We want to build a walking humanoid robot for showrooms, reception desks and a few research labs. It greets people, walks them to where they're going and hands them things. The customers will own the robots, run them daily and pay for every repair, so a dead joint has to be a swap-and-go job with ordinary hand tools, not a trip back to us. Plan on 300 a year. I'd like the build cost to stay under €60,000 each.

It should stand 1,690 mm tall, so people talk to it face to face, and have 40 driven axes including proper jointed hands. Each hand has to hold 1 kg with the arm stretched right out. Keep it under 80 kg. It should walk at 0.7 m/s with a visitor beside it. The supply is 48 V; count on 350 W average and two hours per charge, and staff must be able to change the battery without tools. Joints should keep dust out to IP5X, and I don't want wires hanging out that can snag. There has to be a stop button on the robot and a remote one, and neither should make it drop from full height straight away. When it's switched off it hangs from the customer's hoist, which has two hooks that each need an eye of at least 18 mm.

We're a precision machine shop with a small assembly team. We only have three-axis mills, and our deburring bowl takes nothing longer than 300 mm, so bear that in mind.

# The design

**What the legs and arms must carry**

I size at the 80 kg limit, so one leg may carry 785 N. With the knee bent 80 degrees and the weight over the ankle, a 360 mm thigh gives 785 × 0.36 × sin 40° = 182 N m at the knee. Holding 1 kg in the palm, 631 mm from the shoulder, takes 6.2 N m. The arm itself, which I estimate at 5 kg centred 0.28 m out, adds 14 N m.

The 40 axes divide into six per leg, seven per arm, six per hand and two in the neck. Legs and arms down to the forearm need 22 strong rotary drives. They decide most of the cost and most of the repairs.

**One joint drive in four sizes**

Strain-wave gears are compact, but 22 of them would take too much of €60,000. I use made-to-order compound planetary sets instead: a sun, stepped planets, a fixed ring and an output ring, at 29:1 to 53:1. Walking needs only modest joint speeds, so these ratios suit ordinary frameless motors.

All 22 share one layout, in housings 124, 100, 80 and 60 mm across, so a customer stocks few spares. Housings are turned 6061 and output flanges 7075. A crossed-roller bearing carries the load and a lip seal closes the front. The motor's pins plug into the driver board, so the rear cover pulls off without unsoldering. Stator and fixed ring are bonded in, so those faults mean a new housing set.

The largest drive gives 2.7 × 34.2 × 0.85 = 78 N m continuously, and the driver caps its peak at 270 N m. There are no brakes, because the robot hangs from a hoist when off.

**Slanted hips**

On one leg the body's weight acts 106 mm from the hip centre: 785 × 0.106 = 83 N m sideways. A level roll axis would carry all of it. I tilt roll and yaw by 45 degrees, square to each other, so each takes 83 × cos 45° = 59 N m. That exceeds the 100 mm drive's rated 46 N m, but with each leg loaded half the time the effective value is 59/√2 = 42 N m. A long walk must confirm that thin margin. Peak is 141 N m. The tilt also shortens the stack: 164 mm along the yaw axis takes 116 mm of height.

The yoke between these axes runs in the roll drive in front and a ball bearing behind, so the drive's own bearing isn't left to hold the leg alone.

**Knee drive at the hip**

A 124 mm drive at the knee would stand out of the shin's top, which is under 100 mm deep. Its motor, gears and bearing alone weigh 1.5 kg, which adds 1.5 × 0.36² = 0.19 kg m² to every leg swing. I put it beside the hip pitch drive, on the same axis, and pull the shin through a 42 mm crank and a parallel link inside the thigh.

The link's 20 × 10 mm bushes set the limit: 10 kN gives 50 MPa. Its shank sits 7 mm behind the pins to pass the knee shaft, so tension and bending add up to 10,000/160 + 70,000/427 = 227 MPa, against a yield point of about 750 MPa for tempered 42CrMo4; fatigue at the eyes is still to be calculated. The price is torque at the ends of travel. The full 270 N m holds from 18 to 117 degrees of bend and falls to about 125 N m at both ends. The 182 N m of a one-legged crouch lies within that peak but above the rated 78 N m, so it can be held only briefly.

**Two small motors for one ankle**

Separate pitch and roll drives would each need full torque, low on the leg. Instead two 80 mm drives sit in the shin and push the heel through rods on 55 mm cranks. Together they give a peak of 2 × 70 = 140 N m in pitch. At the estimated 70.2 kg (689 N) that briefly holds the whole robot up to 203 mm ahead of the ankle; the sole ends at 192 mm. At 80 kg it would reach only 178 mm. Until the robot is weighed, the controller must stay within that. A steel cross in PTFE-lined bushes carries the weight, so the rods carry only drive forces.

The motors share their travel. With the toes fully up, 13 degrees of roll remain; with them fully down, none.

**Arms and hands**

Shoulder pitch and roll have 26 N m rated against the 20 N m needed. Twists and elbow use the 60 mm drive, 15 N m rated; the payload takes 9.81 × 0.371 = 3.6 N m at the elbow. The arm hangs on a 44 × 8 mm strap of 7075 without holes. At the shoulder's 60 N m limit it sees 60,000/469 = 128 MPa.

Two bought screw actuators move the wrist. For the fingers I considered tendons from the forearm, but they stretch and are slow to rethread. Each finger has its own screw actuator in the palm. Another inside the thumb bends its tip, and a small gear motor in the ball of the hand swings it. All six plug into a fused board under a screwed lid. The tip is linked to the knuckle and bends with it, which lengthens the 78 mm lever to 101 mm. One kilogram on four fingertips so takes 9.81/4 × 0.101 = 0.25 N m per finger, against 0.4 N m rated.

**Battery, stop and wiring**

The pack slides in from the back. Four thumb screws hold the hatch and its guard, and two foam pads press the pack home with about 390 N.

The stop button and the radio stop feed one safety relay. The robot crouches at once, and the motor supply opens a second later while the computers stay on. Without brakes it then sinks from wherever it has got to. The driver boards short the motor windings whenever the supply fails, so that the joints give way slowly. A hoist test must show that it doesn't tip, and how long the relay has to wait.

One power and data chain runs down each limb through the drives' hollow shafts, with 9 mm and 7 mm bores. It loops past the knee inside the covers. Short leads stay exposed at the wrist and under the hip's yaw drive.

**Making 300 a year**

Casting the frames would need patterns, and the bearing seats would still need machining. I mill those of pelvis and limbs from 7075 block. The thigh is two bolted halves, so a three-axis mill reaches everything and the link can be laid between them. Pelvis plate, thigh halves, knee links, shin frames and torso sides exceed the 300 mm bowl, so their edges are broken on the mill. In the torso, the flat bulkhead and front plate are laser-cut 6061, and deburred by hand because they are too long as well; the sides are milled because they locate the shoulder drives.

Most covers are moulded PC-ABS with 2.4 mm walls. They split along seams and carry draft, so plain two-plate tools suffice. Many serve both sides of the robot. Palms, thumbs, back hood and air duct have inner passages that such a tool can't form, so they are sintered in nylon.

**Assembly and getting back in**

Drives are built and tested on the bench. Pelvis and hips come first, then the legs, torso, arms and head. Legs and arms get their covers as they are built; most of the trunk's go on last. The knee drive's screws lie between the thigh halves, so that repair starts by removing the covers and the six M5 screws of the outer half. An encoder disc needs a pin spanner. The leads' contacts must leave their plugs to pass through the hollow shafts. Many plugs need a release tool for that, so I chose ones whose contacts a small screwdriver frees.

**Check against the brief**

- Height 1,690 mm: met, within a millimetre.
- 40 driven axes: met, 22 built drives plus 18 bought ones in wrists, hands and neck.
- 1 kg per hand at full stretch: met by calculation, 20 of 26 N m at the shoulder; the arm's mass is to be weighed.
- Under 80 kg: met at an estimated 70 kg.
- 0.7 m/s: to be tested. Hip and knee reach 400 degrees/s; balance is the open question.
- 48 V: met.
- Two hours at 350 W: met when new, as 48 × 18.3 = 878 Wh gives 2.5 h. A 14.4 Ah pack would narrowly miss: 48 × 14.4 = 691 Wh gives 1.97 h when new, and less as it ages. The 18.3 Ah pack still gives 48 × 18.3 × 0.8 = 703 Wh with a fifth worn away, for about 1.2 kg more. Against 700 Wh that leaves no reserve, so a discharge test must set when packs are replaced. Its 52 cells of 21 × 70 mm take 1.6 of the case's 3 litres.
- Battery change without tools: met, but the robot must hang from its hoist meanwhile, because without power nothing holds its joints. A solenoid bolt under the lower rail, fed from the motor supply, locks the pack in while the joints are live; a spring draws it back when that supply opens.
- IP5X: to be tested, especially round the rear plugs and cable bores.
- No snagging wires: partly missed; short leads are exposed at the wrist and under the hip's yaw drive. A rubber sleeve must enclose those at the wrist; its folds, which have to follow 45 degrees of pitch and 30 of yaw without catching the actuators, are still to be worked out. Those at the hip must sink into a covered groove in the block below the drive, because the thigh swings past too close for a cap. Its course is open too: it has to pass between two screw heads 6.8 mm apart and then drop into the bore in the block's heel.
- Two stops without an immediate drop: provided; the one-second crouch is to be tested.
- Hoist: eye size and strength met. The two eyes have 20 mm holes and carry 344 N each, or 11 MPa in the posts' 6.4 mm necks under a straight pull. They sit 87 mm from the middle and the head reaches 84 mm, so the hoist's straps must lead outward to clear it. At 10 degrees that adds about 60 N × 64 mm of bending, or 150 MPa in the necks, a fifth of what makes tempered 42CrMo4 yield.
- Joint swap with ordinary hand tools: partly missed. A small screwdriver frees the leads, but the hip roll drive comes out only after the yaw drive and the leg. Would you accept taking the leg off for any of the three hip drives? Bonded rings also trap the shoulder roll and forearm twist drives; they must become screwed ones. A new drive needs zeroing too, with a jig still to be designed.
- €60,000: not costed; quotes must settle it before release. Planetary gears, four drive sizes, shared left and right parts and simple tools serve it. The 54 different moulded pieces work against it at this volume.
- 300 a year: not shown. That is 6,600 drives, so machine and assembly hours must be worked out, and who turns the housings if you have no lathe.

Other weak spots: at the torque limit the gear teeth carry an estimated 450 to 720 MPa at their roots, so life needs testing. Planet teeth bend both ways, which case-hardened steel endures only to about 650 MPa; how often the peaks come must be worked out, and the torque limits lowered where that is too often. The last 70 mm above the knee axis stay open behind, so that the knee can bend 140 degrees. The folding calf can crush fingers in this gap, so safety is missed here. A soft gaiter must bridge it and cover the link's slot above it, and a stop must halt the calf 25 mm short of the thigh; that costs about 16 degrees of bend. Still to be worked out are folds that keep clear of the link, and a place for a stop that can take the knee's 270 N m. The elbow's crook, into which the cuff folds, can crush fingers too; it needs a guard or an earlier stop, not yet designed. The controller blocks some combined poses, such as leg against leg or an arm across the chest.

The model below doesn't have the wrist's sleeve, the hip's groove, the arm's screwed rings, the elbow's guard or stop, or the knee's gaiter and stop yet. All of them must be in it before release.

design.py (build123d, millimetres) builds the pieces and their assembly, and ends with product, the parts list, where each made piece names the folder of its shop programs. Part 1 of 6:

FILE: design.py
"""Full-size electric humanoid with 40 driven axes. x forward, y to its left, z up."""
import functools
import math
from bisect import bisect
from collections import defaultdict
from contextlib import contextmanager
from dataclasses import dataclass, replace
from itertools import accumulate

from build123d import *


# ---------------------------------------------------------------- shop sizes
PITCH = {2: 0.4, 2.5: 0.45, 3: 0.5, 4: 0.7, 5: 0.8, 6: 1, 8: 1.25, 9: 0.5, 11: 0.5, 16: 1, 22: 1}
CLEAR = {2: 2.4, 2.5: 2.9, 3: 3.4, 4: 4.5, 5: 5.5, 6: 6.6, 8: 9}
HEAD = {2: 3.8, 2.5: 4.5, 3: 5.5, 4: 7, 5: 8.5, 6: 10, 8: 13}  # ISO 4762
KEY = {2: 1.5, 2.5: 2, 3: 2.5, 4: 3, 5: 4, 6: 5, 8: 6}
TAP_DEPTH = {2: 5, 2.5: 5, 3: 6.5, 4: 8.5, 5: 10.5, 6: 12, 8: 15}
SCREW_LENGTHS = (4, 5, 6, 8, 10, 12, 14, 16, 18, 20, 22, 25, 30, 35, 40, 45)
DOWEL = {4: 12, 6: 16, 8: 16}  # ISO 2338: the lengths of those between frames
BALL_BEARING = {"6802": (15, 24, 5), "6803": (17, 26, 5), "6804": (20, 32, 7)}
EDGE, DRILL_POINT = 0.4, 0.182  # lead-in chamfer; height of a 140 degree point per mm of drill
SLIP, TIGHT, BOND = 0.04, 0.04, 0.06  # on diameter: pilots, pressed shafts, bonded seats
UNDER, OVER, FREE = 0.02, 0.01, 0.03  # holes that grip an m6 pin or a bearing; journals, and the seats of thin ball bearings; holes that a dowel slides into
WALL, SEAM = 2.4, 0.4  # covers; half the gap between two of them
COVER_SCREW, COVER_PILOT, COVER_GRIP, STUD = 2.5, 2.1, 5.5, 5  # thread-forming screws: size, hole, least length in the plastic, and the boss round it
GUSSET, STANDOFF_HEX = (1.1, 9, 0.8), 5.5  # a boss's four gussets: thickness at the edge, reach, and how far they stay under its face


# ---------------------------------------------------------------- joint modules
@dataclass(frozen=True)
class Module:
    """A rotary joint. Its front face is z = 0 and its output points to +z."""
    d: int
    length: int
    bolts: int
    screw: int
    pcd: int
    pilot: int
    out_screw: int
    out_pcd: int
    nose: float  # how far the output stands out, clear of the button heads on the front face
    small: int  # screws of cap and cover
    roller: tuple  # crossed-roller bearing: bore, outside, width
    lands: tuple  # the shoulders that its inner and its outer ring bear on
    z_race: float  # where cap and flange clamp it
    seal: int
    ball: str  # rotor bearings
    gear_width: float
    stator: tuple  # outside, bore, length over the windings
    channel: int  # how deep the windings lie in the housing's web
    board: int
    motor: tuple  # N m rated and peak
    grams: tuple  # stator, rotor, crossed-roller bearing, ring gear, sun, carrier with planets, output ring
    tooth: float  # the gears' module
    teeth: tuple  # sun, the two steps of a planet, fixed ring, output ring
    planets: int
    efficiency: float
    limit: int  # N m at which the driver holds the current back; the tooth roots then carry 450 to 720 MPa

    angles = property(lambda m: [(k + 0.5) * 360 / m.bolts for k in range(m.bolts)])
    between = property(lambda m: [(2 * k + 1) * 360 / m.bolts for k in range(m.bolts // 2)])
    pinned = property(lambda m: [2 * k * 360 / m.bolts for k in range(m.bolts // 2)])
    cover = property(lambda m: m.small + 1)
    cap = property(lambda m: REGISTER - m.z_race)
    pin = property(lambda m: m.small + 1)  # the output ring's drive pins, and the output's dowel
    tie = property(lambda m: max(3, m.out_screw - 1))  # the screws that draw output ring and flange onto the bearing
    shaft = property(lambda m: BALL_BEARING[m.ball][0])
    tube = property(lambda m: m.shaft - 5)
    journal = property(lambda m: m.tube - 1)  # both ends of the cable tube
    way = property(lambda m: m.tube - 3)  # its bore
    spigot = property(lambda m: m.shaft + 3)
    collar = property(lambda m: m.lands[0])
    gear = property(lambda m: m.roller[1])
    circles = property(lambda m: [m.tooth * count for count in m.teeth])  # pitch circles
    first_stage = property(lambda m: 1 + m.teeth[3] / m.teeth[0])  # sun to carrier
    second_stage = property(lambda m: 1 / (1 - m.teeth[3] * m.teeth[2] / (m.teeth[4] * m.teeth[1])))  # carrier to output ring
    ratio = property(lambda m: m.first_stage * m.second_stage)
    rotor_bore = property(lambda m: m.stator[1] - 9)
    ring_pins = property(lambda m: min(m.gear, m.stator[0] - 2) - RING_GEAR)
    z_roller = property(lambda m: m.z_race - SHIM - m.roller[2])
    z_flange = property(lambda m: m.z_roller + 4)  # where flange and output ring meet, inside the bearing
    z_cup = property(lambda m: m.z_roller - m.roller[2] / 5)  # the output ring's floor
    z_web = property(lambda m: m.z_race - m.roller[2] - m.gear_width)
    z_step = property(lambda m: (m.z_web + m.z_cup) / 2)  # between the two rows of teeth
    z_motor = property(lambda m: m.z_web - WEB)
    z_stator = property(lambda m: m.z_motor + m.channel - 0.5)
    z_cover = property(lambda m: m.cover - m.length)
    z_back = property(lambda m: -m.length - PILOT_HEIGHT)
    z_magnets = property(lambda m: m.z_cover + BOARD + 2)


# The reducers are compound planetary sets: the sun rolls stepped planets round a fixed ring, and their smaller steps turn the output ring. 34.2, 28.8, 34.2 and 52.7 to 1.
# The small output bearings stand alone. Their static ratings, 7.2 and 4.4 kN, are twice what an ankle rod (3.5 kN) and the elbow (2 kN) put on them at the limit.
KNEE_MODULE = Module(d=124, length=64, bolts=8, screw=5, pcd=115, pilot=100, out_screw=5, out_pcd=64, nose=3.5, small=3, roller=(80, 96, 8), lands=(84, 90), z_race=-4, seal=91, ball="6803", gear_width=14, stator=(106, 76, 24), channel=0, board=78,
                     motor=(2.7, 9.6), grams=(640, 130, 110, 135, 60, 190, 230), tooth=1, teeth=(45, 19, 17, 83, 81), planets=8, efficiency=0.85, limit=270)
HIP_MODULE = Module(d=100, length=67, bolts=8, screw=4, pcd=92, pilot=80, out_screw=5, out_pcd=40, nose=2, small=3, roller=(50, 80, 13), lands=(57, 72), z_race=-4, seal=73, ball="6803", gear_width=14, stator=(85, 58, 22), channel=0, board=78,
                    motor=(1.9, 6), grams=(400, 80, 270, 125, 30, 110, 140), tooth=0.7, teeth=(49, 23, 20, 95, 92), planets=8, efficiency=0.85, limit=141)
ANKLE_MODULE = Module(d=80, length=54, bolts=6, screw=4, pcd=73, pilot=61, out_screw=4, out_pcd=38, nose=3, small=2, roller=(50, 66, 8), lands=(53, 60), z_race=-2.5, seal=58, ball="6802", gear_width=13.5, stator=(64, 42, 19), channel=2, board=46,
                      motor=(0.9, 2.8), grams=(200, 44, 80, 100, 20, 65, 115), tooth=0.6, teeth=(45, 19, 17, 83, 81), planets=8, efficiency=0.85, limit=70)
SHOULDER_MODULE = replace(ANKLE_MODULE, limit=60)
ARM_MODULE = Module(d=60, length=48, bolts=6, screw=3, pcd=54, pilot=46, out_screw=3, out_pcd=29, nose=2, small=2, roller=(34, 48, 8), lands=(38, 43), z_race=-2.5, seal=43, ball="6802", gear_width=11.5, stator=(48, 32, 15), channel=2, board=46,
                    motor=(0.4, 1.1), grams=(85, 22, 48, 43, 13, 24, 42), tooth=0.4, teeth=(60, 17, 16, 94, 93), planets=7, efficiency=0.75, limit=41)
PILOT_HEIGHT, WEB, WINDING, BOARD, MAGNET, BALL_WIDTH = 1.5, 5, 3, 1.6, 2, 5
SHIM, NIP = 0.2, 0.03  # the room for a shim on each ring of the crossed-roller bearing; the shim is chosen that much thicker
REGISTER = 2  # that bearing's outer ring stands so far out of the housing, and centres the front cap
RING_GEAR, RING_PIN, MESH = 3.5, (2.5, 3), 0.5  # its pins' circle is that much smaller than the housing's bores; their diameter and length; the play drawn round the gears
SUN_PIN, SUN_PIN_Z, STATOR_PEG = (2.5, 3), 0.4, (3, 2)  # diameters and lengths; the pin's height over the web
BOARD_SCREWS, BOARD_DOWELS, BOARD_RIM, BOARD_DOWEL = (0, 180), {46: (10, 170), 78: (6, 174)}, 7, (2.5, 6)  # angles; their circle is that much smaller than the board
BOARD_SEAT, THERMAL_PAD, PAD_BED = (2.5, -2.5, 5.5), 0.5, 0.4  # a seat reaches so far inside its screw, and from y to y; the pad, and the recess that squeezes it
BOARD_SOCKET = {46: (18.5, -6, 6, 5, 9), 78: (26.5, -14, 2, 19, 9)}  # the two bus sockets' distance from the axis, their ends in x, width and height; small ones stand, large ones lie
BUS_PLUG = {46: (4, 6, 20), 78: (10, 6, 45)}  # lengths of body and nose, and amperes
PHASES, THERMISTOR, LEAD_RIM = {"U": 45, "V": 135, "W": 315}, 225, 2.8  # where the stator's pins plug into the board: angles, and distance from its edge
PHASE_PIN, THERMISTOR_PINS, PIN_TIP, PIN_HOLE, PIN_SOCKET = {46: 1.2, 78: 2}, (0.5, 2), 1, 0.5, 2  # diameters; the pair's pitch; how far the pins pass the board; their play in it; the height of their sockets
PIN_POCKET, BOARD_BORE = {46: 4, 78: 5.5}, {46: 11, 78: 13}
ENCODER_DISC, ENCODER_GAP, ENCODER_BORE, ENCODER_READER = (29, 1.5), 1.4, 30, 11.2  # the output's disc; its distance behind the board; its way in; its reader's distance from the axis
ENCODER_HUB = (0.4, 2, 4.5)  # behind the board: the tube's shoulder, the end of the pilot, the end of the thread
BUSH_FLANGE, BUSH_PCD, BUSH_SCREWS = 1.3, 36, (160, 340)
NECK_SERVO = replace(ARM_MODULE, d=46, length=36, bolts=4, pcd=38, pilot=28, out_pcd=28)

# ---------------------------------------------------------------- skeleton
HEIGHT, NECK_Z, SHOULDER_Z, TORSO_Z = 1690, 1500, 1340, 1040
THIGH, SHIN, ANKLE_Z, HIP_Y = 360, 355, 65, 106
HIP_TILT, HIP_OFFSET = 45, 164  # the yaw axis leans back; the roll axis crosses it that far from the hip's centre
SHOULDER_Y, SHOULDER_DROP, UPPER_ARM, ELBOW_DROP, FOREARM = 195, 128, 132, 108, 163
KNUCKLE, PHALANX, FINGERTIP, THUMB_TIP, FINGER_X = 102, 40, 38, 58, (30, 10, -10, -30)
RANGE = {"neck yaw": (-45, 45), "neck pitch": (-23, 23), "shoulder pitch": (-170, 170), "shoulder roll": (-30, 95), "arm twist": (-170, 170), "elbow": (0, 118), "forearm twist": (-170, 170),
         "wrist pitch": (-45, 45), "wrist yaw": (-30, 30), "finger": (0, 90), "thumb swing": (0, 90), "thumb": (0, 90),
         "hip roll": (-37, 40), "hip yaw": (-75, 75), "hip pitch": (-50, 110), "knee": (-5, 140), "ankle pitch": (-30, 52), "ankle roll": (-28, 28)}
LEG_LEAN = 1.7  # the feet stand closer than the hips
POSE = {"shoulder pitch": (-2, 11), "shoulder roll": (8, 7), "arm twist": (55, 52), "elbow": (8, 8), "forearm twist": (-55, -56), "finger": (15, 45), "thumb swing": (5, 5), "thumb": (40, 38),
        "hip roll": (-LEG_LEAN / math.sqrt(2),) * 2, "hip yaw": (LEG_LEAN / math.sqrt(2),) * 2, "ankle roll": (LEG_LEAN,) * 2}  # left, right
HIP_Z = ANKLE_Z + (THIGH + SHIN) * math.cos(math.radians(LEG_LEAN))
PLATE, CLIP = 8, 4  # the usual thickness of frames and brackets; the height at which a clip holds a cable over them

# ---------------------------------------------------------------- pelvis and hip: x along the roll axis, z along the yaw axis
PELVIS_X, PELVIS_PLATE, TAIL_X, TAIL_BAR, SPINE = 72, 10, -63, 12, (18, 24)
SPINE_ARCH, WAIST_SEAT, PELVIS_RELIEF = (20, 16, 40), (-44, 40), (60, 20)  # the spine's legs, underside and crown; the waist block's foot, from z to z; half length and radius of the hollow in the plate's lower edge
SPINE_BOLTS, WAIST_BOLTS = [(y, z) for y in (-11, 11) for z in (-16, 16)], [(y, z) for y in (-29, 29) for z in (-28, 28)]
SPINE_DOWELS, WAIST_DOWELS = [(0, -17), (0, 17)], [(-29, 0), (29, 0)]
YOKE_GAP, YOKE_FLOOR, YOKE_FOOT, YOKE_RIB, HIP_BLOCK = 52, -44, 40, 14, (68, 96, 110)  # the block's heel, underside and top
THIGH_GAP = 14
HIP_PLATE_Y = -THIGH_GAP - KNEE_MODULE.nose - KNEE_MODULE.length
HIP_CABLE, HIP_GRIP, HIP_BOLTS, HIP_DOWELS = 90, 22.5, [(x, 84) for x in (-27, -13, 13, 27)], [(-24, 102), (24, 102)]
DRUM, DRUM_PCD, DRUM_SCREWS = ((146, 0), (153, 19), (160, 40)), 132, (60, 180, 300)  # the drum's three steps: diameter, and where each begins
HIP_DISC, HIP_CAP, HIP_CAP_WALL = 140, 12.5, 2
LEAD_GROOVE = (7.4, 3.8)  # in the hip plate, under that cap: width and depth
ROLL_CAP, YAW_CAP = 12, (58, 48, -51, 57)  # height; half width, corner radius, and from z to z
ROLL_AT = Pos(PELVIS_X, 0, 0) * Rot(0, -90, 0)
PITCH_AT = Pos(0, HIP_PLATE_Y + KNEE_MODULE.length, 0) * Rot(-90, 0, 0)

# ---------------------------------------------------------------- leg: y outward from its middle plane
KNEE_GAP, KNEE_EAR, KNEE_STEP, KNEE_BEARING = 15, 15.5, -290, (20, 47, 14)  # NJ204
KNEE_CRANK, KNEE_CRANK_ANGLE, KNEE_PIN, KNEE_SLOT, KNEE_LINK, LINK_EYE = 42, 22.5, 20, 11, 10, 33  # a parallelogram
LINK_BUSH, CRANK_BUSH, KNEE_PIN_SEAT = (KNEE_PIN, KNEE_PIN + 3, KNEE_LINK), (18, KNEE_MODULE.spigot, 6), KNEE_PIN - 0.03  # ISO 3547; the shin's hole grips a g6 pin
KNEE_PIN_FLOOR, KNEE_PIN_SCREW = 3, (3, 10, 1.7)  # a button screw draws that pin onto the floor of its hole: thread, length, depth of its head
CRANK_RACE = (15, KNEE_PIN, 12)  # a needle bearing's inner ring, ISO 1206, on which the link's upper bush runs
THIGH_BOLTS = [(52, -62), (45, -118), (36, -195), (26, -262), (-68, -70), (-66, -82)]
THIGH_DOWELS, THIGH_DOWEL = [(48.5, -90), (31.5, -228)], 5
THIGH_LUGS, THIGH_LUG_Y = [(72.5, -115), (52, -262)], {1: 29, -1: -21}  # front face and height; on the outer and the inner half
THIGH_WELLS, HOOD_WELLS, HOOD_FLAT = [(-64, -98), (-40, -165)], (-12, 12), 64
KNEE_AT = Pos(0, THIGH_GAP + PLATE, 0) * Rot(90, 0, 0)
SHIN_PLATE_Y, SHIN_PLATE, SHIN_FACE, SHIN_HEAD = -25, 7, 16, 14
UPPER_ANKLE_AT = Pos(0, SHIN_PLATE_Y, -130) * Rot(90, 0, 0)
LOWER_ANKLE_AT = Pos(0, SHIN_PLATE_Y + ANKLE_MODULE.length, -215) * Rot(-90, 0, 0)
SHIN_STUDS, CALF_WELLS = [(45.5, -12, -74), (38, 0, -280)], [(-14, -172.5), (6, -172.5)]
SHIN_SPINE, SHIN_WALL, CALF_POST, CALF_FOLD = (41, 48), 1.2, -38, 39.5
HEEL_NOTCH = (18, 10, 4)  # in the calf cover's lower edge: half width, height, corner radius
ANKLE_CRANK, ROD_Y, ROD, CRANK_RANGE = 55, 48, 8, (-42, 52)
ANKLE_ROD_END = (6, 16, 8.4, 8, 22, 7)  # bore, ball, neck, half length, eye, eye's width
ROD_END_REACH, ROD_THREAD, JAM_NUT = 32, 12, 4
CROSS, CROSS_SOCKET, CROSS_PLAY = (24, 16), 4, 0.05  # half lengths of the ankle cross along x and y; how deep its pins sit in it
ANKLE_BUSH, ANKLE_FLANGE, ANKLE_PIN, ANKLE_THREAD = (8, 10, 7.5), 15, 12, 11  # ISO 3547, with a flange of 1 mm; shoulder and thread of the ISO 7379 screw
SOLE = 6
FOOT_PLATE = (SOLE - ANKLE_Z, SOLE + PLATE - ANKLE_Z)
SHOE_STUDS = [(x, s * y, post) for x, y, post in ((80, 30, 34), (150, 18, 21)) for s in (-1, 1)]  # places and heights of its posts
LUG, DEEP_LUG = 6, 14  # the metal under the cover screws of the thigh, and of shin and foot

# ---------------------------------------------------------------- torso: z from the underside of its floor
SHOULDER = SHOULDER_Z - TORSO_Z
SIDE_Y, SIDE_X, DECK_Z, BULKHEAD_X, FRONT_PLATE = 76, (-70, 58), 345, (-48, -40), 6
SHELF_Z, SHELF_X, SHELF_BOLTS = (62, 290), -140, (-64, -54)
FLOOR_BOLTS, SIDE_BOLTS, BULKHEAD_BOLTS = [(x, y) for x in (-62, 32) for y in (-28, 28)], (-52, 30), (30, 140, 230)
FLOOR_DOWELS, BULKHEAD_DOWELS = [(x, 0) for x, _ in FLOOR_BOLTS[::2]], [(sum(BULKHEAD_X) / 2, z) for z in (100, 200)]
DOWEL_SLOT, DOWEL_FLOAT = 4 + 2 * FREE, 0.5  # width of the side plate's slot for the bulkhead's lower dowel; its room up and down
FRONT_BOLTS, SHELF_EAR, WAIST_BACK_WELLS, SIDE_COVER_WELLS = (40, 158, 270), (-78, 89), (18,), [(-48, 256), (50, 256)]
CHEST_STUDS = {(y, z): standoff for y in (-93, 93) for z, standoff in ((135, 10), (190, 16))}
WAIST_WELLS, COLLAR_WELLS, HATCH_WELLS = [(-52, -12), (52, -12)], [(-10, -56), (-10, 56)], [(y, z) for y in (-50, 50) for z in (100, 260)]
GUARD, GUARD_SCREWS, BATTERY_KEY, BATTERY_PLAY, BATTERY_LEAD_IN = 4, (-50, 50), 20, 1, 3
BATTERY_NOSE, BATTERY_NOSE_Z, SOCKET_FLOAT = (44, 12, 10), 132, 1  # the pack's plug: width, height, and how far it enters its socket
BATTERY_PAD, BATTERY_PADS, BATTERY_GAP = (130, 25, 3), (84, 276), 2  # foam, squeezed into that gap, presses the pack home with about 390 N
BATTERY_BOLT = (-83, 6, 5)  # locks the pack in while the motors have power: its x, its diameter, and how far it stands in the rail when drawn back
POST_Y, POST, POST_BOSS = 87, 35, 5
SHOULDER_PITCH_AT = Pos(0, SIDE_Y + PLATE + SHOULDER_MODULE.length - SHOULDER_Y, 0) * Rot(-90, 0, 0)
NECK_YAW_AT = Pos(0, 0, DECK_Z + PLATE + NECK_SERVO.length)
NECK_PITCH_AT = Pos(0, NECK_SERVO.length / 2, 0) * Rot(-90, 0, 0)
NECK_PLATE, CARRIER_X, FACE_PLATE = 6, (-70, 72), 4
FACE_BOLTS, HEAD_WELLS, VISOR_STUDS = (12, 106), (40, 100), {(s * y, z): standoff for s in (-1, 1) for y, z, standoff in ((30, 12, 8), (44, 100, 14))}
POWER_BOARD, POWER_BOARD_Z, STANDOFF = (140, 96), 66, 8
POWER_BOARD_HOLES = [(u, v) for u in (-65, 65) for v in (-43, 43)]
POWER_PLUGS = {"48 V": (0, -30), "brake": (-28, -41), "12 V": (-10, 36), "leg": (50, -36), "arm": (58, 0), "neck": (14, 0), "AI computer": (-34, 36), "motion computer": (34, 36), "stop": (-58, 30), "fans": (58, 30)}  # y, z
FANS, FAN_Z, FAN_DEPTH, FAN_BORE, FAN_HOLES = (-46, 46), 319, 28, 36, [(-16, -16), (16, 16)]
COMPUTER_TOP, DUCT, PLENUM_STUDS, BACK_HOOD_WELLS = 257, 1.6, [(-61, 272), (61, 272)], [(-70.5, 322), (70.5, 322)]
FISHEYE, FISHEYE_Y, SENSOR_Z, MICROPHONES = (6.8, 9.5), 23, 223, (-12, -4, 4, 12)  # a lens barrel's diameter and length
PANEL_PARTS = {  # what it is, thread, length behind the head, the head's diameter and height, grams, finish
    "Stop button": ("emergency stop 22 mm with a 40 mm mushroom head, two break contacts 12 V", 22, 38, 40, 22, 45, "#c0281e plastic"),
    "Power button": ("flat push button 16 mm, momentary, two make contacts 48 V", 16, 14, 19, 2, 10, "black plastic"),
    "Charging inlet": ("keyed charging socket 16 mm with a flap, 55 V 12 A", 16, 14, 20, 3, 12, "black plastic")}
UNITS = {  # bought boxes with two screw ears: what it is, width, height, depth, grams
    "AI computer": ("275 TOPS AI computer with heat sink, Wi-Fi and 5G, 12 V 60 W", 110, 110, 66, 880),
    "Motion computer": ("16-core motion computer with six CAN FD ports and digital inputs and outputs, 12 V 35 W", 116, 100, 26, 430),
    "Converter": ("DC-DC converter 48 V to 12 V 300 W with a 10 A fuse in its input lead", 62, 40, 24, 150),
    "Contactor": ("contactor 48 V 150 A with precharge and mirror contact, coil 12 V 3 W", 40, 40, 46, 190),
    "Brake chopper": ("brake chopper with resistor and thermal fuse, on at 57 V, 3 kW for a second", 70, 50, 24, 180),
    "Battery socket": ("blind-mate battery connector 48 V 120 A with a floating insert, charging and signal poles", 60, 26, 18, 55),
    "Battery bolt": ("solenoid bolt 48 V 4 W for continuous duty, 6 mm thick with 6 mm stroke, out under power and sprung back without", 20, 16, 30, 40),
    "Ankle fuses": ("bus splitter 48 V 40 A with two 15 A blade fuses and CAN", 28, 18, 14, 16),
    "Hand hub": ("DC-DC converter 48 V to 12 V 60 W with CAN to RS-485 bridge and three fused, keyed outlets", 36, 14, 9, 12),
    "Radio stop": ("two-channel safety relay 12 V with radio stop receiver, off-delay, contactor monitoring and manual reset", 60, 36, 16, 45),
    "Speaker": ("twin speaker 5 W with amplifier, 12 V", 130, 30, 32, 90),
    "Fisheye cameras": ("twin fisheye camera module USB 5 V", 70, 18, 36, 40),
    "Depth camera": ("depth and colour camera USB 5 V", 64, 20, 20, 45),
    "Lidar": ("solid-state 3D lidar 12 V 6 W", 36, 26, 20, 45),
    "Inertial unit": ("inertial measurement unit 5 V", 30, 30, 14, 25),
    "Face display": ("face display 3.5 inch 5 V", 78, 58, 8, 55)}

# ---------------------------------------------------------------- arm. From the twist on: x outward, y backward
SHOULDER_ROLL_AT = Pos(SHOULDER_MODULE.length / 2, 0, 0) * Rot(0, 90, 0)
TWIST_AT, FOREARM_TWIST_AT = Pos(0, 0, ARM_MODULE.nose) * Rot(180, 0, 0), Pos(0, 0, ARM_MODULE.nose - ELBOW_DROP) * Rot(180, 0, 0)
ELBOW_AT = Pos(-25, 0, 0) * Rot(0, -90, 0)
FORK_X, FORK_STRAP, FORK_FILLET, FORK_NECK, FORK_STUD = 37, 22, 6.5, 11, 36  # strap and neck: half widths
FORK_FLOOR = ARM_MODULE.nose + ARM_MODULE.length - SHOULDER_DROP
FORK_STUDS = {(x, FORK_FLOOR - 7): 10 for x in (-FORK_STUD, FORK_STUD)}
BARREL, BARREL_MOUTH, BARREL_SEAM, BARREL_LENGTH, BARREL_SCREWS, CUFF_NOTCHES = 89, 90.4, 3, 68, (90, 270), (30, 150, 210, 330)
SHADOW_GAP = 0.6  # round a ring that is bonded on a rim: it clears the mark of the gate
CUFF, CUFF_HEIGHT, ELBOW_DRUM, ELBOW_BAND, ELBOW_CHEEK = 85, 53, 69, 17.5, (-26.5, -40)  # the cheek: from x to x
ARM_WELLS, GUARD_WELLS, FOREARM_WELLS = [(-10.5, -30), (10.5, -30)], [(-10.5, -70), (10.5, -70)], {(0, -45): 18, (0, -118): 14}
BEAM, WRIST_CROSS, WRIST_PIN = (5.5, 8), 8, 4
WRIST_ROD_END = (3, 8, 4.2, 4.6, 11, 3.4)
WRIST_LEVER, WRIST_SPREAD, WRIST_ANCHOR = 18, 21, (6.3, -23)
WRIST_LINK = math.dist(WRIST_ANCHOR, (WRIST_LEVER, -FOREARM))

# ---------------------------------------------------------------- hand: thumb to +x, back to +y; pins as (y, z) from their joint
WRIST_FOOT, PALM_TOP, PALM_SCREWS = -20, -10, (-12.5, 12.5)
HAND_AT = Pos(0, 0, WRIST_FOOT - PALM_TOP) * Rot(0, 0, -90)
FINGER, FINGER_SLOT, FINGER_BACK, FINGER_FACE = 15, 8, 8.5, -6
DRIVE_PIN, LINK_PIN, TIP_PIN, ACTUATOR_PIN = (5.7, 5.7), (-5, 5), (5, 5), (6, 60)
FINGER_LINK = math.hypot(TIP_PIN[0] - LINK_PIN[0], PHALANX)
ACTUATOR = math.dist(DRIVE_PIN, ACTUATOR_PIN)
THUMB_ROOT, THUMB_HUB, THUMB_DRIVE = (31, -16, -32), 7.5, (6, 4)  # the gear motor's shaft, and across its two flats
THUMB_MOTOR, THUMB_EAR, THUMB_SCREWS = (20, -10, -56), 1.5, [(-14, 0), (-20, 0)]  # from the root: its diameter, front and rear; the ear on its rear, and the screws in that
THENAR, THUMB_KNUCKLE = 24.4, 25  # diameters: the ball of the hand round that motor, and the thumb's joint
THUMB_AT, THUMB_MOTOR_AT = Pos(47, 0, -56) * Rot(0, -35, 0) * Rot(0, 0, -90), Rot(0, 0, -12)
PIN_PLAY, PIN_ROOM, PIN_RUN = 0.2, 0.3, 0.05  # on a hinge pin: in the walls at its ends, in the sintered ones between them, and in the drilled hub of a finger
PALM_PINS = (((0, 0), 3, 82), (LINK_PIN, 2, 82), (ACTUATOR_PIN, 2, 78))  # place, diameter, length
PALM_BAY, BAY_FLOOR, LID_SEAT, LID_LEDGE, LID_SCREWS = ((-26, -31), (17.5, -31), (17.5, -78.6, 2), (6, -78.6, 2), (6, -86), (-36, -86), (-36, -44)), -2, -14.5, 1.5, [(-22, -41), (-14, -82.5)]
GRIP_PAD, FINGER_PAD, PALM_PAD, PALM_PAD_AT = 2, (-16, -29), (44, 30), Pos(-10, -19.5, -61)  # rubber sheet: thickness; from z to z; width and height
HAND_BOARD, HAND_BOARD_HOLES, HAND_BOARD_AT = (28, 50), [(2, -10), (2, 10)], Pos(-9, BAY_FLOOR - 2, -64) * Rot(90, 0, 90)  # its x runs to the wrist
HAND_SOCKET = {"Servo": (4.3, 6, 2.9), "Wrist": (7.6, 14, 4.8)}  # JST SH and PH: length, width, height
HAND_SOCKETS = {"Servo": [(13, y) for y in range(20, -21, -8)], "Wrist": [(-5, 0)]}  # their mouths

# ---------------------------------------------------------------- skin: rows of z, x0, x1, y0, y1, fullness, and the x of the seam on the y0 and the y1 side
HEAD_SKIN = [(z, x0, x1, -y, y, 2.3, s, s) for z, x0, x1, y, s in ((-56, -44, 68, 43, 6), (-30, -70, 86, 60, 2), (10, -90, 101, 74, -6), (52, -103, 112, 82, -14), (88, -106, 115, 84, -16), (HEIGHT - NECK_Z, -106, 115, 84, -16))]
TORSO_SKIN = [(z, x0, x1, -y, y, 3, -8, -8) for z, x0, x1, y in ((-138, -30, 44, 38), (-110, -60, 72, 68), (-50, -94, 92, 98), (10, -108, 101, 108), (90, -118, 106, 117), (225, -124, 108, 138),
                                                                (300, -116, 98, 146), (338, -102, 82, 145), (362, -80, 58, 141), (375, -54, 32, 136))]
COLLAR_SKIN = [(z, x0, x1, -y, y, n, -8, -8) for z, x0, x1, y, n in ((322, -103, 84, 113, 3), (338, -96, 76, 112, 3), (360, -76, 54, 108, 3), (369, -61, 43, 100, 2.8), (379, -48, 37, 70, 2.4), (389, -39, 33.5, 42, 2),
                                                                      (401, -37, 32.5, 36, 2), (445, -31.5, 29.5, 29, 2))]
THROAT_SKIN = [(z, -20, x, -y, y, 2.6, 20, 20) for z, x, y in ((326, 80, 72), (345, 77, 68), (360, 73, 62), (382, 71, 59))]
COLLAR_TOP, THROAT_BLEND = 422, 8
THIGH_SKIN = [(-408, -100, 52, -49, 51, 3.2, 38, 38), (-364, -100, 53, -49, 51, 3.2, 38, 37), (-322, -86, 57, -49, 52, 3.2, 39, -14), (-285, -72, 61, -49, 54, 3.2, 42, -36), (-200, -68, 74, -49, 67, 3.2, 56, -42),
              (-120, -81, 84, -50, 85, 3.8, 62, -54), (-55, -90, 85, -50, 96, 6, 50, -64), (-10, -92, 84, -50, 96, 7, 30, -66), (80, -91, 83, -50, 96, 7, 24, -65)]
LINER_SKIN = [(z, x0, 0, y0, y1, n, -14, -14) for z, x0, y0, y1, n in ((-289, -36, -34, 38, 4), (-262, -37, -39, 43, 3.4), (-228, -38, -38, 52, 2.8), (-208, -47, -38, 56, 2.8), (-186, -62, -39, 59, 2.8), (-172, -66, -39, 61, 2.8))]
SHIN_SKIN = [(-312, -24, 42, -31, 32, 3.6, -8, -8), (-265, -40, 51, -40, 41, 4, -18, -18), (-215, -50, 55, -42, 47, 4, -26, -26), (-150, -57, 56, -46, 44.5, 4, -26, -33), (-110, -57, 56, -46, 44, 4, -26, -34),
             (-70, -55, 56, -41, 43, 3.6, -26, -34), (-15, -40, 56, -41, 41, 2.7, -18, -18), (30, -28, 50, -34, 34, 2.4, -8, -8)]
CALF_SKIN = [(z, x0, 30, y0, y1, 3.4, 27, seam) for z, x0, y0, y1, seam in ((-310, -25, -31, 29, 11), (-282, -35, -36.5, 30, 9), (-250, -48, -41, 31.5, 4), (-215, -55, -43, 31.5, -18), (-168, -57, -45.5, 32, -30),
                                                                            (-130, -57, -46, 41, -35.5), (-80, -57, -46, 42, -35.5))]
SHIN_WING = ((-70, -30), (-21, -30), (-21, -138, 16), (25, -178, 24), (26, -250, 100), (18, -320), (-70, -320))  # x, z: the silver shell's inner edge, which covers the upper crank's hub
SHOE_SKIN = [(x, -z, z, -y, y, n, 0, 0) for x, z, y, n in ((-74, 56, 39, 4.5), (-20, 60, 41, 4), (50, 66, 46, 3), (100, 53, 51, 2.8), (130, 45, 51, 2.8), (192, 42, 50, 2.8))]  # along the foot; height, half width
SHOULDER_SKIN = [(0.5 - SHOULDER_DROP, -44, 44, -45, 45, 2.2, -14, 0), (-96, -44, 45, -49, 47, 2.4, -20, 0), (-66, -44, 47, -56, 52, 2.7, -24, 0), (-36, -44, 48, -60, 57, 3, -25, 0), (-4, -44, 48, -61, 56, 3, -25, 0),
                 (48, -44, 48, -60, 55, 3, -25, 0)]
SHOULDER_NOTCH, ARMPIT = (-42, 45, -36, 70), ((27, -73), (41, -45), (41, 70))  # y, z: round the barrel, and toward the torso
ARM_SKIN = [(z, -x, x, -y, y, n, 0, 0) for z, x, y, n in ((-172, 40, 34, 3), (-132, 42, 42, 3.2), (-70, 44, 45, 2.5), (-0.5, 44, 45, 2.2))]
FOREARM_SKIN = [(z, -x, x, -y, y, n, 0, 0) for z, x, y, n in ((20 - FOREARM, 28, 32, 3.6), (-90, 31, 35, 3.2), (-40, 34, 36, 2.8), (-1.2, 36, 36, 2.1))]
SHOULDER_OPENING = ((-64, 234, 26), (-8, 230, 0), (42, 233, 20), (73, 258, 14), (78, 350, 44), (-8, 357, 0), (-68, 353, 30))  # x, z
WAIST_LINE = ((140, 2), (92, 10, 20), (30, 78, 20), (-8, 82), (-58, 72, 50), (-102, 30, 20), (-150, 24))
HATCH, HATCH_X, BACK_HOOD_Z, BACK_HOOD_SLOPE, BACK_HOOD_WALL = (-81, 81, 50, 310), -149.5, 352, 12, 2
CROOK = ((-48, 102, 0), (-29, 38, 60))  # y, z from the elbow: the slant of the shells' rims, which meet in a point
CROOK_POINT = ((31, 50), (19, 80, 50), (0.2, 94))  # x, z: that point from the front
CROOK_HOLLOW = {-41: (-68, 38, 40), 0: (-45, 45, 26), 41: (-68, 38, 40)}  # across the panel between them: centre and radius of the scoop that the cuff folds into
ARM_EDGE = {1: (CROOK[1], (-29, -14, 20), (-20, -34, 8), (24, -34, 8), (33, -16, 6)), -1: ((-33, 51, 3), (35, 31, 34), (35, -16, 2))}  # on from that point, round the ends of the outer and the inner shell
HOOD_LINE = ((-70, -114), (-22, -102, 40), (42, -60, 70), (66, 8, 90), (69, 110))  # y, z: where the thigh's silver shell ends
KNEE_LINE = ((90, 40), (58, 30), (27, -25, 40), (-8, -42, 24), (-50, -16, 24), (-56, 150, 40), (-75, 184), (-110, 188))  # x, z from the knee: the thigh's covers end on it
KNEE_ARCH = ((66, -14), (32, 6, 30), (15, 33, 7))  # y, z: round the shin's peak
FOREARM_TONGUE = ((19, 21 - FOREARM, 16), (44, 36 - FOREARM))  # y, z
PAD = 2.5

# ---------------------------------------------------------------- sketches and features
ADD, CUT, KEEP = Mode.ADD, Mode.SUBTRACT, Mode.INTERSECT
X, Y, Z = Vector(1, 0, 0), Vector(0, 1, 0), Vector(0, 0, 1)
_threads = []


def piece(build):
    """Builds a piece once, and keeps the list of its threads with it."""
    @functools.cache
    @functools.wraps(build)
    def built(*sizes):
        _threads.append([])
        part = build(*sizes)
        part.threads = _threads.pop()
        return part
    return built


def thread(at, d, depth, male=False, pitch=None):
    _threads[-1].append({"male": male, "d": d, "pitch": pitch or PITCH[d], "from": tuple(at.position), "to": tuple((at * Pos(0, 0, -depth)).position)})


def other_hand(part):
    """The right-hand twin of a left-hand piece."""
    with BuildPart() as twin:
        add(part)
        mirror(about=Plane.XZ, mode=Mode.REPLACE)
    twin.part.threads = [{**t, **{end: (t[end][0], -t[end][1], t[end][2]) for end in ("from", "to")}} for t in part.threads]
    return twin.part


def polar(r, angle):
    return r * math.cos(math.radians(angle)), r * math.sin(math.radians(angle))


def on_face(out, at, points):
    """Places (u, v) on a face that looks along out and lies at that coordinate; their z axes point out of the work."""
    return [Plane((at, u, v) if out.X else (u, at, v) if out.Y else (u, v, at), Z if out.X else X, out).location for u, v in points]


def joined(arcs):
    """A face bounded by arcs (start, middle, end) or corners (point,) with straight lines between them."""
    edges = []
    for arc, after in zip(arcs, arcs[1:] + arcs[:1]):
        if len(arc) == 3:
            edges.append(Edge.make_three_point_arc(*arc))
        if (after[0] - arc[-1]).length > 1e-6:
            edges.append(Edge.make_line(arc[-1], after[0]))
    face = Face(Wire(edges))
    return face if face.normal_at().Z > 0 else -face


def outline(*corners, r=0, grow=0):
    """A polygon through (u, v) or (u, v, corner radius), grown all round by grow."""
    points, arcs = [Vector(c[0], c[1]) for c in corners], []
    hand = math.copysign(1, sum(a.cross(b).Z for a, b in zip(points, points[1:] + points[:1])))
    for k, (p, corner) in enumerate(zip(points, corners)):
        a, b = (points[k - 1] - p).normalized(), (points[(k + 1) % len(points)] - p).normalized()
        half, inward, bulge = math.acos(a.dot(b)) / 2, (a + b).normalized(), hand * math.copysign(1, b.cross(a).Z) * grow
        radius, p = corner[2] if len(corner) > 2 else r, p - inward * (bulge / math.sin(half))
        radius += bulge * bool(radius)
        leg = radius / math.tan(half)
        arcs.append((p + a * leg, p + inward * (radius / math.sin(half) - radius), p + b * leg) if radius else (p,))
    return joined(arcs)


def belt(*wheels):
    """The outline drawn taut, anticlockwise, round circles (u, v, radius); a negative radius is a hollow."""
    normals, arcs = [], []
    for (u, v, r), (u1, v1, r1) in zip(wheels, wheels[1:] + wheels[:1]):
        normals.append(math.degrees(math.atan2(v1 - v, u1 - u) - math.acos((r - r1) / math.hypot(u1 - u, v1 - v))))
    for k, (u, v, r) in enumerate(wheels):
        sweep = (normals[k] - normals[k - 1]) % 360 - 360 * (r < 0)
        arcs.append(tuple(Vector(u, v) + Vector(*polar(r, normals[k - 1] + sweep * f)) for f in ((0, 0.5, 1) if r else (0,))))
    return joined(arcs)


def box(u0, u1, v0, v1):
    return (u0, v0), (u1, v0), (u1, v1), (u0, v1)


def both_sides(*corners):
    """The corners of one half, and their mirror images about u = 0."""
    return *corners, *[(-c[0], *c[1:]) for c in corners[::-1]]


def oblong(u0, u1, v0, v1, r=0, grow=0):
    return outline(*box(u0, u1, v0, v1), r=r, grow=grow)


def disc(d, u=0, v=0):
    return Face(Wire.make_circle(d / 2, Plane((u, v, 0))))


def blend(r, *sketches):
    """Sketches united, their hollow corners rounded for the cutter."""
    face = sketches[0].fuse(*sketches[1:]).clean().faces()[0]
    hollow = [v for v in face.vertices() if sum(face.is_inside(Vector(v) + Vector(*polar(0.05, 15 * k + 7))) for k in range(24)) > 12]
    return face.fillet_2d(r, hollow)


def stood(axis, sketch, at):
    """A sketch square to X (u, v = y, z), Y (x, z) or Z (x, y)."""
    return Pos(axis * at) * ((Plane.YZ if axis.X else Plane.XZ if axis.Y else Plane.XY) * sketch)


def prism(axis, sketch, start, end):
    return Solid.extrude(stood(axis, sketch, start), axis * (end - start))


def drafted(axis, corners, start, end, r=0, grow=0, draft=1):
    """A polygon drawn out along an axis, which widens by the draft angle from start to end."""
    wider = grow + abs(end - start) * math.tan(math.radians(draft))
    return Solid.make_loft([stood(axis, outline(*corners, r=r, grow=g), at).outer_wire() for g, at in ((grow, start), (wider, end))], ruled=True)


def pad(axis, sketch, start, end, mode=ADD):
    extrude(stood(axis, sketch, start), amount=abs(end - start), dir=axis * math.copysign(1, end - start), mode=mode)


def pocket(axis, sketch, start, end):
    pad(axis, sketch, start, end, CUT)


def half_section(steps, edge=0):
    """The section of a round piece through (diameter, z), its outer corners chamfered by edge."""
    points, out = [Vector(d / 2, 0, z) for d, z in steps], []
    hand = sum(a.cross(b).Y for a, b in zip(points, points[1:] + points[:1]))
    for k, p in enumerate(points):
        a, b = points[k - 1] - p, points[(k + 1) % len(points)] - p
        sharp = edge and p.X > 0 and b.cross(a).Y * hand > 0 and abs(a.dot(b)) < 1e-6 and min(a.length, b.length) > 2.2 * edge
        out += [p + a.normalized() * edge, p + b.normalized() * edge] if sharp else [p]
    return Face(Wire.make_polygon(out))


def turned(*steps, edge=0, mode=ADD):
    revolve(half_section(steps, edge), Axis.Z, mode=mode)


def spun(*steps, mode=ADD):
    """A round piece through (diameter, z) or (diameter, z, corner radius)."""
    revolve(Plane.XZ * outline(*[(d / 2, *rest) for d, *rest in steps]), Axis.Z, mode=mode)


def ring(bore, d, z0, z1, edge=0, mode=ADD):
    turned((bore, z0), (d, z0), (d, z1), (bore, z1), edge=edge, mode=mode)


def sunk(places, *steps, mode=CUT):
    """A round feature through (diameter, depth) at each place."""
    tool = Solid.revolve(half_section([(0, -steps[0][1]), *[(d, -depth) for d, depth in steps], *[(0, -steps[-1][1])] * bool(steps[-1][0])]), 360, Axis.Z)
    add([at * tool for at in places], mode=mode)


def drilled(places, d, depth):
    sunk(places, (d, 0), (d, depth))


def blind(places, d, depth):
    sunk(places, (d, 0), (d, depth), (0, depth + d * DRILL_POINT))


def dowel_holes(places, d, tight, thick=None):
    """Reamed for a dowel to be pressed or to slide in; blind, or through thick."""
    (drilled if thick else blind)(places, d - UNDER if tight else d + FREE, thick or DOWEL[d] / 2 + 1.5)


def seat(places, d, depth):
    """A bore with a lead-in chamfer."""
    sunk(places, (d + 2 * EDGE, 0), (d, EDGE), (d, depth))


def counterbored(places, m, thick, flush=True):
    """Holes for cap screws, whose heads lie flush or stand on the face."""
    sunk(places, *([(HEAD[m] + 0.5, 0), (HEAD[m] + 0.5, m)] * flush), (CLEAR[m], m * flush), (CLEAR[m], thick))


def tapped(places, m, depth=None, through=False):
    depth, core = depth or TAP_DEPTH[m], m - PITCH[m]
    run_out = depth + 2 * PITCH[m]
    sunk(places, (m, 0), (m, depth), *([] if through else [(core, depth), (core, run_out), (0, run_out + core * DRILL_POINT)]))
    for at in places:
        thread(at, m, depth)


def circle_of(pcd, angles, z, down=False, at=Location()):
    """Places on a bolt circle at height z, looking up or down."""
    return [at * Pos(*polar(pcd / 2, a), z) * Rot(180 * down, 0, 0) for a in angles]


def mount_places(m, at, thick, rear):
    """The bolt circle on the far face of a plate that holds a module by its front or rear."""
    return circle_of(m.pcd, m.angles, -m.length - thick if rear else thick, rear, at)


def output_places(m, at, thick):
    return circle_of(m.out_pcd, m.angles, m.nose + thick, at=at)


def module_mount(m, at, thick, rear=False, flush=True):
    """Pilot bore and bolt circle for a module's housing."""
    seat(circle_of(0, [0], -m.length * rear, not rear, at), m.pilot, thick)
    counterbored(mount_places(m, at, thick, rear), m.screw, thick, flush)


def module_output(m, at, thick, flush=True):
    """Spigot bore, dowel hole and bolt circle for a module's output flange."""
    seat(circle_of(0, [0], m.nose, True, at), m.spigot, thick)
    (blind if thick > 10 else drilled)(circle_of(m.out_pcd, [0], m.nose, True, at), m.pin + 0.1, 6 if thick > 10 else thick)
    counterbored(output_places(m, at, thick), m.out_screw, thick, flush)


# ---------------------------------------------------------------- where covers stand on the frames
CARRIER_Y = NECK_SERVO.length / 2 + NECK_SERVO.nose
ARM_PLATE_X = ELBOW_AT.position.X + ARM_MODULE.length
CHEEK_SEATS = on_face(-X, ELBOW_AT.position.X - ARM_MODULE.nose - PLATE, [(-11, -32), (11, -32)])
PANEL_SEAT = on_face(-Y, -16, [(ARM_PLATE_X + PLATE / 2, 40)])
CAP_SCREWS = (67.5, 112.5, 247.5, 292.5)
YAW_CAP_SEATS = circle_of(HIP_MODULE.pcd, CAP_SCREWS, YOKE_FLOOR + HIP_MODULE.length)
HIP_CAP_SEATS = circle_of(KNEE_MODULE.pcd, (90, 180, 270), -PLATE, True)
LINER_SEATS = {side: on_face(-X, -23, [(y, KNEE_STEP + 9)]) for side, y in ((1, 27.3), (-1, -22))}
HEAD_SHELL_SEATS = on_face(-X, CARRIER_X[0], [(CARRIER_Y + NECK_PLATE / 2, z) for z in HEAD_WELLS])
BACK_SEATS = on_face(-X, SHELF_EAR[0], [(s * SHELF_EAR[1], z + PLATE / 2) for s in (-1, 1) for z in SHELF_Z])
WAIST_BACK_SEATS = on_face(-X, SIDE_X[0], [(s * (SIDE_Y + PLATE / 2), z) for s in (-1, 1) for z in WAIST_BACK_WELLS])
HATCH_SEATS = on_face(-X, SHELF_X - GUARD, HATCH_WELLS)
GUARD_SEATS = on_face(-X, SHELF_X - GUARD, [(y, z + PLATE / 2) for y in GUARD_SCREWS for z in SHELF_Z])
BACK_HOOD_SEATS, PLENUM_SEATS = on_face(-X, BULKHEAD_X[0], BACK_HOOD_WELLS), on_face(-X, SIDE_X[1], PLENUM_STUDS)
THIGH_SHELL_SEATS = {side: [on_face(X, x, [(y, z)])[0] for x, z in THIGH_LUGS] for side, y in THIGH_LUG_Y.items()}
THIGH_BACK_SEATS = [on_face(-X, x, [(THIGH_LUG_Y[1], z)])[0] for x, z in THIGH_WELLS]
HOOD_SEATS = on_face(X, HOOD_FLAT, [(THIGH_GAP + PLATE / 2, z) for z in HOOD_WELLS])
SHIN_SHELL_SEATS = [on_face(X, x, [(y, z)])[0] for x, y, z in SHIN_STUDS]
upright = lambda out, x, z: on_face(out, x, [(0, z)])[0] * Rot(0, 0, 90)
ON_BULKHEAD = {"Battery socket": upright(X, BULKHEAD_X[1], BATTERY_NOSE_Z), "AI computer": upright(X, BULKHEAD_X[1], COMPUTER_TOP - 55)}
BETWEEN_SHOULDERS = {"Radio stop": upright(X, BULKHEAD_X[1], 278)}
ON_FRONT_PLATE = {**{name: upright(-X, SIDE_X[1], z) for name, z in (("Motion computer", COMPUTER_TOP - 50), ("Converter", 105))},
                  **{name: upright(X, SIDE_X[1] + FRONT_PLATE, z) for name, z in (("Fisheye cameras", SENSOR_Z), ("Speaker", 197), ("Brake chopper", 78), ("Depth camera", -35))}}
CONTACTORS = [{"Contactor": at} for at in on_face(-X, SIDE_X[1], [(22, 54), (-22, 54)])]
ON_FACE_PLATE = {"Face display": upright(X, CARRIER_X[1] + FACE_PLATE, 48), "Depth camera": upright(X, CARRIER_X[1] + FACE_PLATE, 89)}
ON_DECK = {"Lidar": Pos(44, 0, DECK_Z + PLATE) * Rot(0, 0, 90)}
ON_RAIL = {"Battery bolt": on_face(-Z, SHELF_Z[0], [(BATTERY_BOLT[0], 0)])[0] * Rot(0, 0, 90)}
ON_WAIST = {"Inertial unit": upright(X, 40, -27)}
ON_FOREARM = {"Hand hub": on_face(-X, -BEAM[0], [(0, -85)])[0]}
ON_SHIN = {"Ankle fuses": on_face(Y, SHIN_FACE, [(13, -76)])[0]}
BACK_HOOD_TOP = Pos(HATCH_X, 0, BACK_HOOD_Z) * Rot(0, -BACK_HOOD_SLOPE, 0)
ON_BACK_HOOD = {"Stop button": upright(-X, HATCH_X, 331), "Power button": BACK_HOOD_TOP * Pos(38, 46, 0), "Charging inlet": BACK_HOOD_TOP * Pos(38, -46, 0)}
POWER_AT = upright(X, BULKHEAD_X[1], POWER_BOARD_Z)
PELVIS_AT = Pos(0, 0, HIP_Z) * Rot(0, -HIP_TILT, 0) * Pos(0, 0, HIP_OFFSET)
CALF_SEATS = on_face(-X, CALF_POST, CALF_WELLS)
SHOE_SEATS = [Pos(x, y, FOOT_PLATE[1] + post) for x, y, post in SHOE_STUDS]
stood_off = lambda x, studs: [on_face(X, x + standoff, [place])[0] for place, standoff in studs.items()]

# ---------------------------------------------------------------- standard parts
@piece
def make_cap_screw(m, length):
    with BuildPart() as p:
        turned((0, -length), (m, -length), (m, 0), (HEAD[m], 0), (HEAD[m], m), (0, m))
        pocket(Z, outline(*[polar(KEY[m] / math.sqrt(3), 60 * k) for k in range(6)]), 0.45 * m, m)
    return p.part


@piece
def make_button_screw(m, length):
    with BuildPart() as p:
        turned((0, -length), (m, -length), (m, 0), (1.9 * m, 0), (1.9 * m, 0.08 * m), (1.72 * m, 0.22 * m), (0.78 * m, 0.55 * m), (0, 0.55 * m))  # ISO 7380
        pocket(Z, outline(*[polar(0.36 * m, 60 * k) for k in range(6)]), 0.2 * m, m)
    return p.part


def tapping_shank(d, length):
    return (0, -length), (0.2 * d, -length), (d, 0.8 * d - length), (d, 0)


@piece
def make_tapping_screw(d, length):
    with BuildPart() as p:
        turned(*tapping_shank(d, length), (1.9 * d, 0), (1.9 * d, 0.48 * d), (1.25 * d, 0.83 * d), (0, 0.83 * d))
    return p.part


@piece
def make_standoff(length):
    """Its thread-forming end stays in a cover's boss; a machine screw draws the other onto the frame."""
    with BuildPart() as p:
        turned(*tapping_shank(COVER_SCREW, COVER_GRIP + 1), (0, 0))
        pad(Z, outline(*[polar(STANDOFF_HEX / math.sqrt(3), 60 * k) for k in range(6)]), 0, length)
        thread(Location(), COVER_SCREW, COVER_GRIP + 1, male=True, pitch=-0.45 * COVER_SCREW)
        tapped([Pos(0, 0, length)], 3, min(TAP_DEPTH[3], length - 3))
    return p.part


@piece
def make_dowel(d, length):
    with BuildPart() as p:
        ring(0, d, 0, length, edge=d / 10)
    return p.part


@piece
def make_spring_pin(d, length):
    with BuildPart() as p:
        ring(d / 2, d, 0, length, edge=d / 15)
    return p.part


@piece
def make_pointed_pin(d, length):
    """Only the knurl grips. It is rolled 0.3 over size, and drawn as it sits in its hole"""
    knurl, grip = d + PIN_PLAY + TIGHT, 3 if length > 20 else 2
    with BuildPart() as p:
        turned((0, 0), (0.8 * d, 0), (knurl, 0.1 * d), (knurl, grip - 0.2), (d, grip), (d, length - 0.5 * d), (0.4 * d, length), (0, length))
    return p.part


@piece
def make_ring(bore, d, height, edge=0):
    with BuildPart() as p:
        ring(bore, d, 0, height, edge)
    return p.part


@piece
def make_bush(bore, d, length, flange=0):
    """As it is when pressed in."""
    with BuildPart() as p:
        ring(bore + FREE, d + TIGHT, 0, length, edge=0.3)
        if flange:
            ring(d - 1, flange, length - 1, length)
    return p.part


@piece
def make_cable_clip(d):
    with BuildPart() as p:
        pad(Z, oblong(-4, 4, -6, 6, 1.5), 0, 1)
        pad(X, belt((0, CLIP, d / 2 + 1.2), (-d / 2 - 1.2, 0, 0), (d / 2 + 1.2, 0, 0)), -2, 2)
        pocket(X, disc(d + 0.4, 0, CLIP), -2, 2)
    return p.part


def make_bearing_ring(sizes, outer):
    bore, d, width = sizes
    track = bore + 0.32 * (d - bore)
    return make_ring(track + 0.1, d, width) if outer else make_ring(bore, track, width)


# ---------------------------------------------------------------- pieces of a joint module
def winding_channel(m):
    return m.stator[1] - 2, m.stator[0] - 2, m.z_motor, m.z_motor + m.channel


@piece
def make_housing(m):
    ball, land = BALL_BEARING[m.ball][1] - OVER, m.z_stator - WINDING
    with BuildPart() as p:
        turned((m.d, -m.cap), (m.gear - UNDER, -m.cap), (m.gear - UNDER, m.z_web), (round(ball) - 3, m.z_web), (round(ball) - 3, m.z_web - 1), (ball, m.z_web - 1),
               (ball, m.z_motor), (m.stator[0] - 2, m.z_motor), (m.stator[0] - 2, land), (m.stator[0], land), (m.stator[0], m.z_cover), (m.d, m.z_cover), edge=EDGE)
        if m.channel:
            ring(*winding_channel(m), mode=CUT)
        for z, down in ((-m.cap, False), (m.z_cover, True)):
            tapped(circle_of(m.pcd, m.angles, z, down), m.screw)
            tapped(circle_of(m.pcd, m.between, z, down), m.small)
        blind(circle_of(m.ring_pins, m.angles, m.z_web), RING_PIN[0] + 0.2, RING_PIN[1] + 0.3)  # the ring's adhesive fills the play round its pins
        blind(circle_of(sum(m.stator[:2]) / 2, [0], m.z_motor + m.channel, True), STATOR_PEG[0] + 0.1, STATOR_PEG[1] - 0.3)
    return p.part


def make_shim(m, outer):
    return make_ring(m.lands[1], m.gear - 0.1, SHIM + NIP) if outer else make_ring(m.roller[0] + 0.1, m.collar, SHIM + NIP)


@piece
def make_front_cap(m):
    """Its bore fits over the crossed-roller bearing's outer ring, which it clamps, so that pilot and lip seal run true with the output."""
    with BuildPart() as p:
        turned((m.d, -m.cap), (m.d, 0), (m.pilot - SLIP, 0), (m.pilot - SLIP, PILOT_HEIGHT), (m.seal, PILOT_HEIGHT), (m.seal, -1), (m.seal - 1, -1), (m.seal - 1, m.z_race),
               (m.gear + OVER, m.z_race), (m.gear + OVER, -m.cap), edge=EDGE)
        drilled(circle_of(m.pcd, m.angles, 0), CLEAR[m.screw], m.cap)
        counterbored(circle_of(m.pcd, m.between, 0), m.small, m.cap)
    return p.part


def socket_plan(board, grow=0, longer=0):
    _, x0, x1, wide, _ = BOARD_SOCKET[board]
    return oblong(x0, x1 + longer, -wide / 2, wide / 2, 2.4, grow)


def socket_places(board, z=0):
    return [Pos(0, s * BOARD_SOCKET[board][0], z) for s in (-1, 1)]


def pin_pockets(board, z, depth):
    drilled(circle_of(board - 2 * LEAD_RIM, [*PHASES.values(), THERMISTOR], z), PIN_POCKET[board], depth)


def stator_pins(board, z):
    """The three phase pins and the thermistor's pair, which keys them: (diameter, places)."""
    d, pitch = THERMISTOR_PINS
    return (PHASE_PIN[board], circle_of(board - 2 * LEAD_RIM, PHASES.values(), z)), (d, [Rot(0, 0, THERMISTOR) * Pos(board / 2 - LEAD_RIM, s * pitch / 2, z) for s in (-1, 1)])


def pad_plan(board, play=0):
    """The board's outline less its two seats."""
    inside, y0, y1 = BOARD_SEAT
    plan = disc(board + 0.2 - 2 * play).cut(*[oblong(s * ((board - BOARD_RIM) / 2 - inside), s * board, y0, y1, 1.5, play) for s in (-1, 1)]).faces()[0]
    return plan.fillet_2d(2.6, [v for v in plan.vertices() if Vector(v).length > board / 2 - 1])


@piece
def make_rear_cover(m):
    """Carries the driver board on two dowelled seats, and takes its heat through the pad between them. It pulls off the stator's pins with the board."""
    lip, thick = m.z_cover + 1.2, m.z_cover - m.z_back
    with BuildPart() as p:
        turned((m.d, -m.length), (m.d, m.z_cover), (m.stator[0] - SLIP, m.z_cover), (m.stator[0] - SLIP, lip), (m.stator[0] - 1.6, lip), (m.stator[0] - 1.6, m.z_cover),
               (ENCODER_BORE, m.z_cover), (ENCODER_BORE, m.z_back), (m.pilot - SLIP, m.z_back), (m.pilot - SLIP, -m.length), edge=EDGE)
        pocket(Z, pad_plan(m.board), m.z_cover - PAD_BED, m.z_cover)
        for at in socket_places(m.board):
            pocket(Z, at * socket_plan(m.board, 0.2), m.z_back, m.z_cover)
            if m.board > 60:  # the trough that a plug slides along
                pocket(Z, at * socket_plan(m.board, 0.2, sum(BUS_PLUG[m.board][:2]) + 3), m.z_back, m.z_cover - 1.5)
        pin_pockets(m.board, m.z_cover, PIN_TIP + 1.5)
        drilled(circle_of(m.pcd, m.angles, m.z_cover), CLEAR[m.screw], m.cover)
        counterbored(circle_of(m.pcd, m.between, -m.length, True), m.small, m.cover)
        dowel_holes(circle_of(m.board - BOARD_RIM, BOARD_DOWELS[m.board], m.z_cover), BOARD_DOWEL[0], True, thick)
        tapped(circle_of(m.board - BOARD_RIM, BOARD_SCREWS, m.z_back, True) + circle_of(BUSH_PCD, BUSH_SCREWS, m.z_back, True), 2, thick, through=True)
    return p.part


@piece
def make_thermal_pad(board):
    """Insulates the driver board from the rear cover, and passes on the heat of its bridges."""
    reach, x0, x1, wide, _ = BOARD_SOCKET[board]
    with BuildPart() as p:
        pad(Z, pad_plan(board, 0.2), -THERMAL_PAD, 0)
        pocket(Z, disc(ENCODER_BORE), -THERMAL_PAD, 0)
        pocket(Z, oblong(x0, x1, -reach - wide / 2, reach + wide / 2, 2.4, 0.2), -THERMAL_PAD, 0)
        pin_pockets(board, 0, THERMAL_PAD)
    return p.part


@piece
def make_output_flange(m):
    ball, floor, thick = BALL_BEARING[m.ball][1] - OVER, m.z_flange + BALL_WIDTH, m.nose - m.z_flange
    with BuildPart() as p:
        turned((m.roller[0] + OVER, m.z_flange), (m.roller[0] + OVER, m.z_race), (m.collar, m.z_race), (m.collar, m.nose), (m.spigot - SLIP, m.nose), (m.spigot - SLIP, m.nose + 2), (m.journal, m.nose + 2),
               (m.journal, floor + 1), (round(ball) - 3, floor + 1), (round(ball) - 3, floor), (ball, floor), (ball, m.z_flange), edge=EDGE)
        ring(m.journal, m.tube + 2, floor + 1, floor + 2)  # a square edge for the cable tube's shoulder
        tapped(circle_of(m.out_pcd, m.angles, m.nose), m.out_screw, thick, through=True)
        counterbored(circle_of(m.out_pcd, m.between, m.nose), m.tie, thick)
        drilled(circle_of(m.out_pcd, m.pinned, m.nose), m.pin - UNDER, thick)
    return p.part


def sun_pin_place(m):
    return on_face(X, (m.shaft + OVER) / 2, [(0, m.z_web + SUN_PIN_Z)])[0]


@piece
def make_rotor_shaft(m):
    """Hollow. From the front: bearing, sun, its drive pin, bearing, the rotor's disc, the encoder magnet's spigot."""
    front, shoulder, disc_z = m.z_flange + BALL_WIDTH, m.z_web - 1 - BALL_WIDTH, m.z_stator - WINDING
    with BuildPart() as p:
        turned((m.tube + 1, front), (m.shaft + OVER, front), (m.shaft + OVER, shoulder), (m.shaft + 2.4, shoulder), (m.shaft + 2.4, disc_z), (m.rotor_bore - BOND, disc_z), (m.rotor_bore - BOND, disc_z - 8),
               (m.shaft + 5, disc_z - 8), (m.shaft + 5, m.z_magnets + MAGNET), (m.shaft - FREE, m.z_magnets + MAGNET), (m.shaft - FREE, m.z_magnets), (m.tube + 1, m.z_magnets), edge=EDGE)
        dowel_holes([sun_pin_place(m)], SUN_PIN[0], True, SUN_PIN[1])
    return p.part
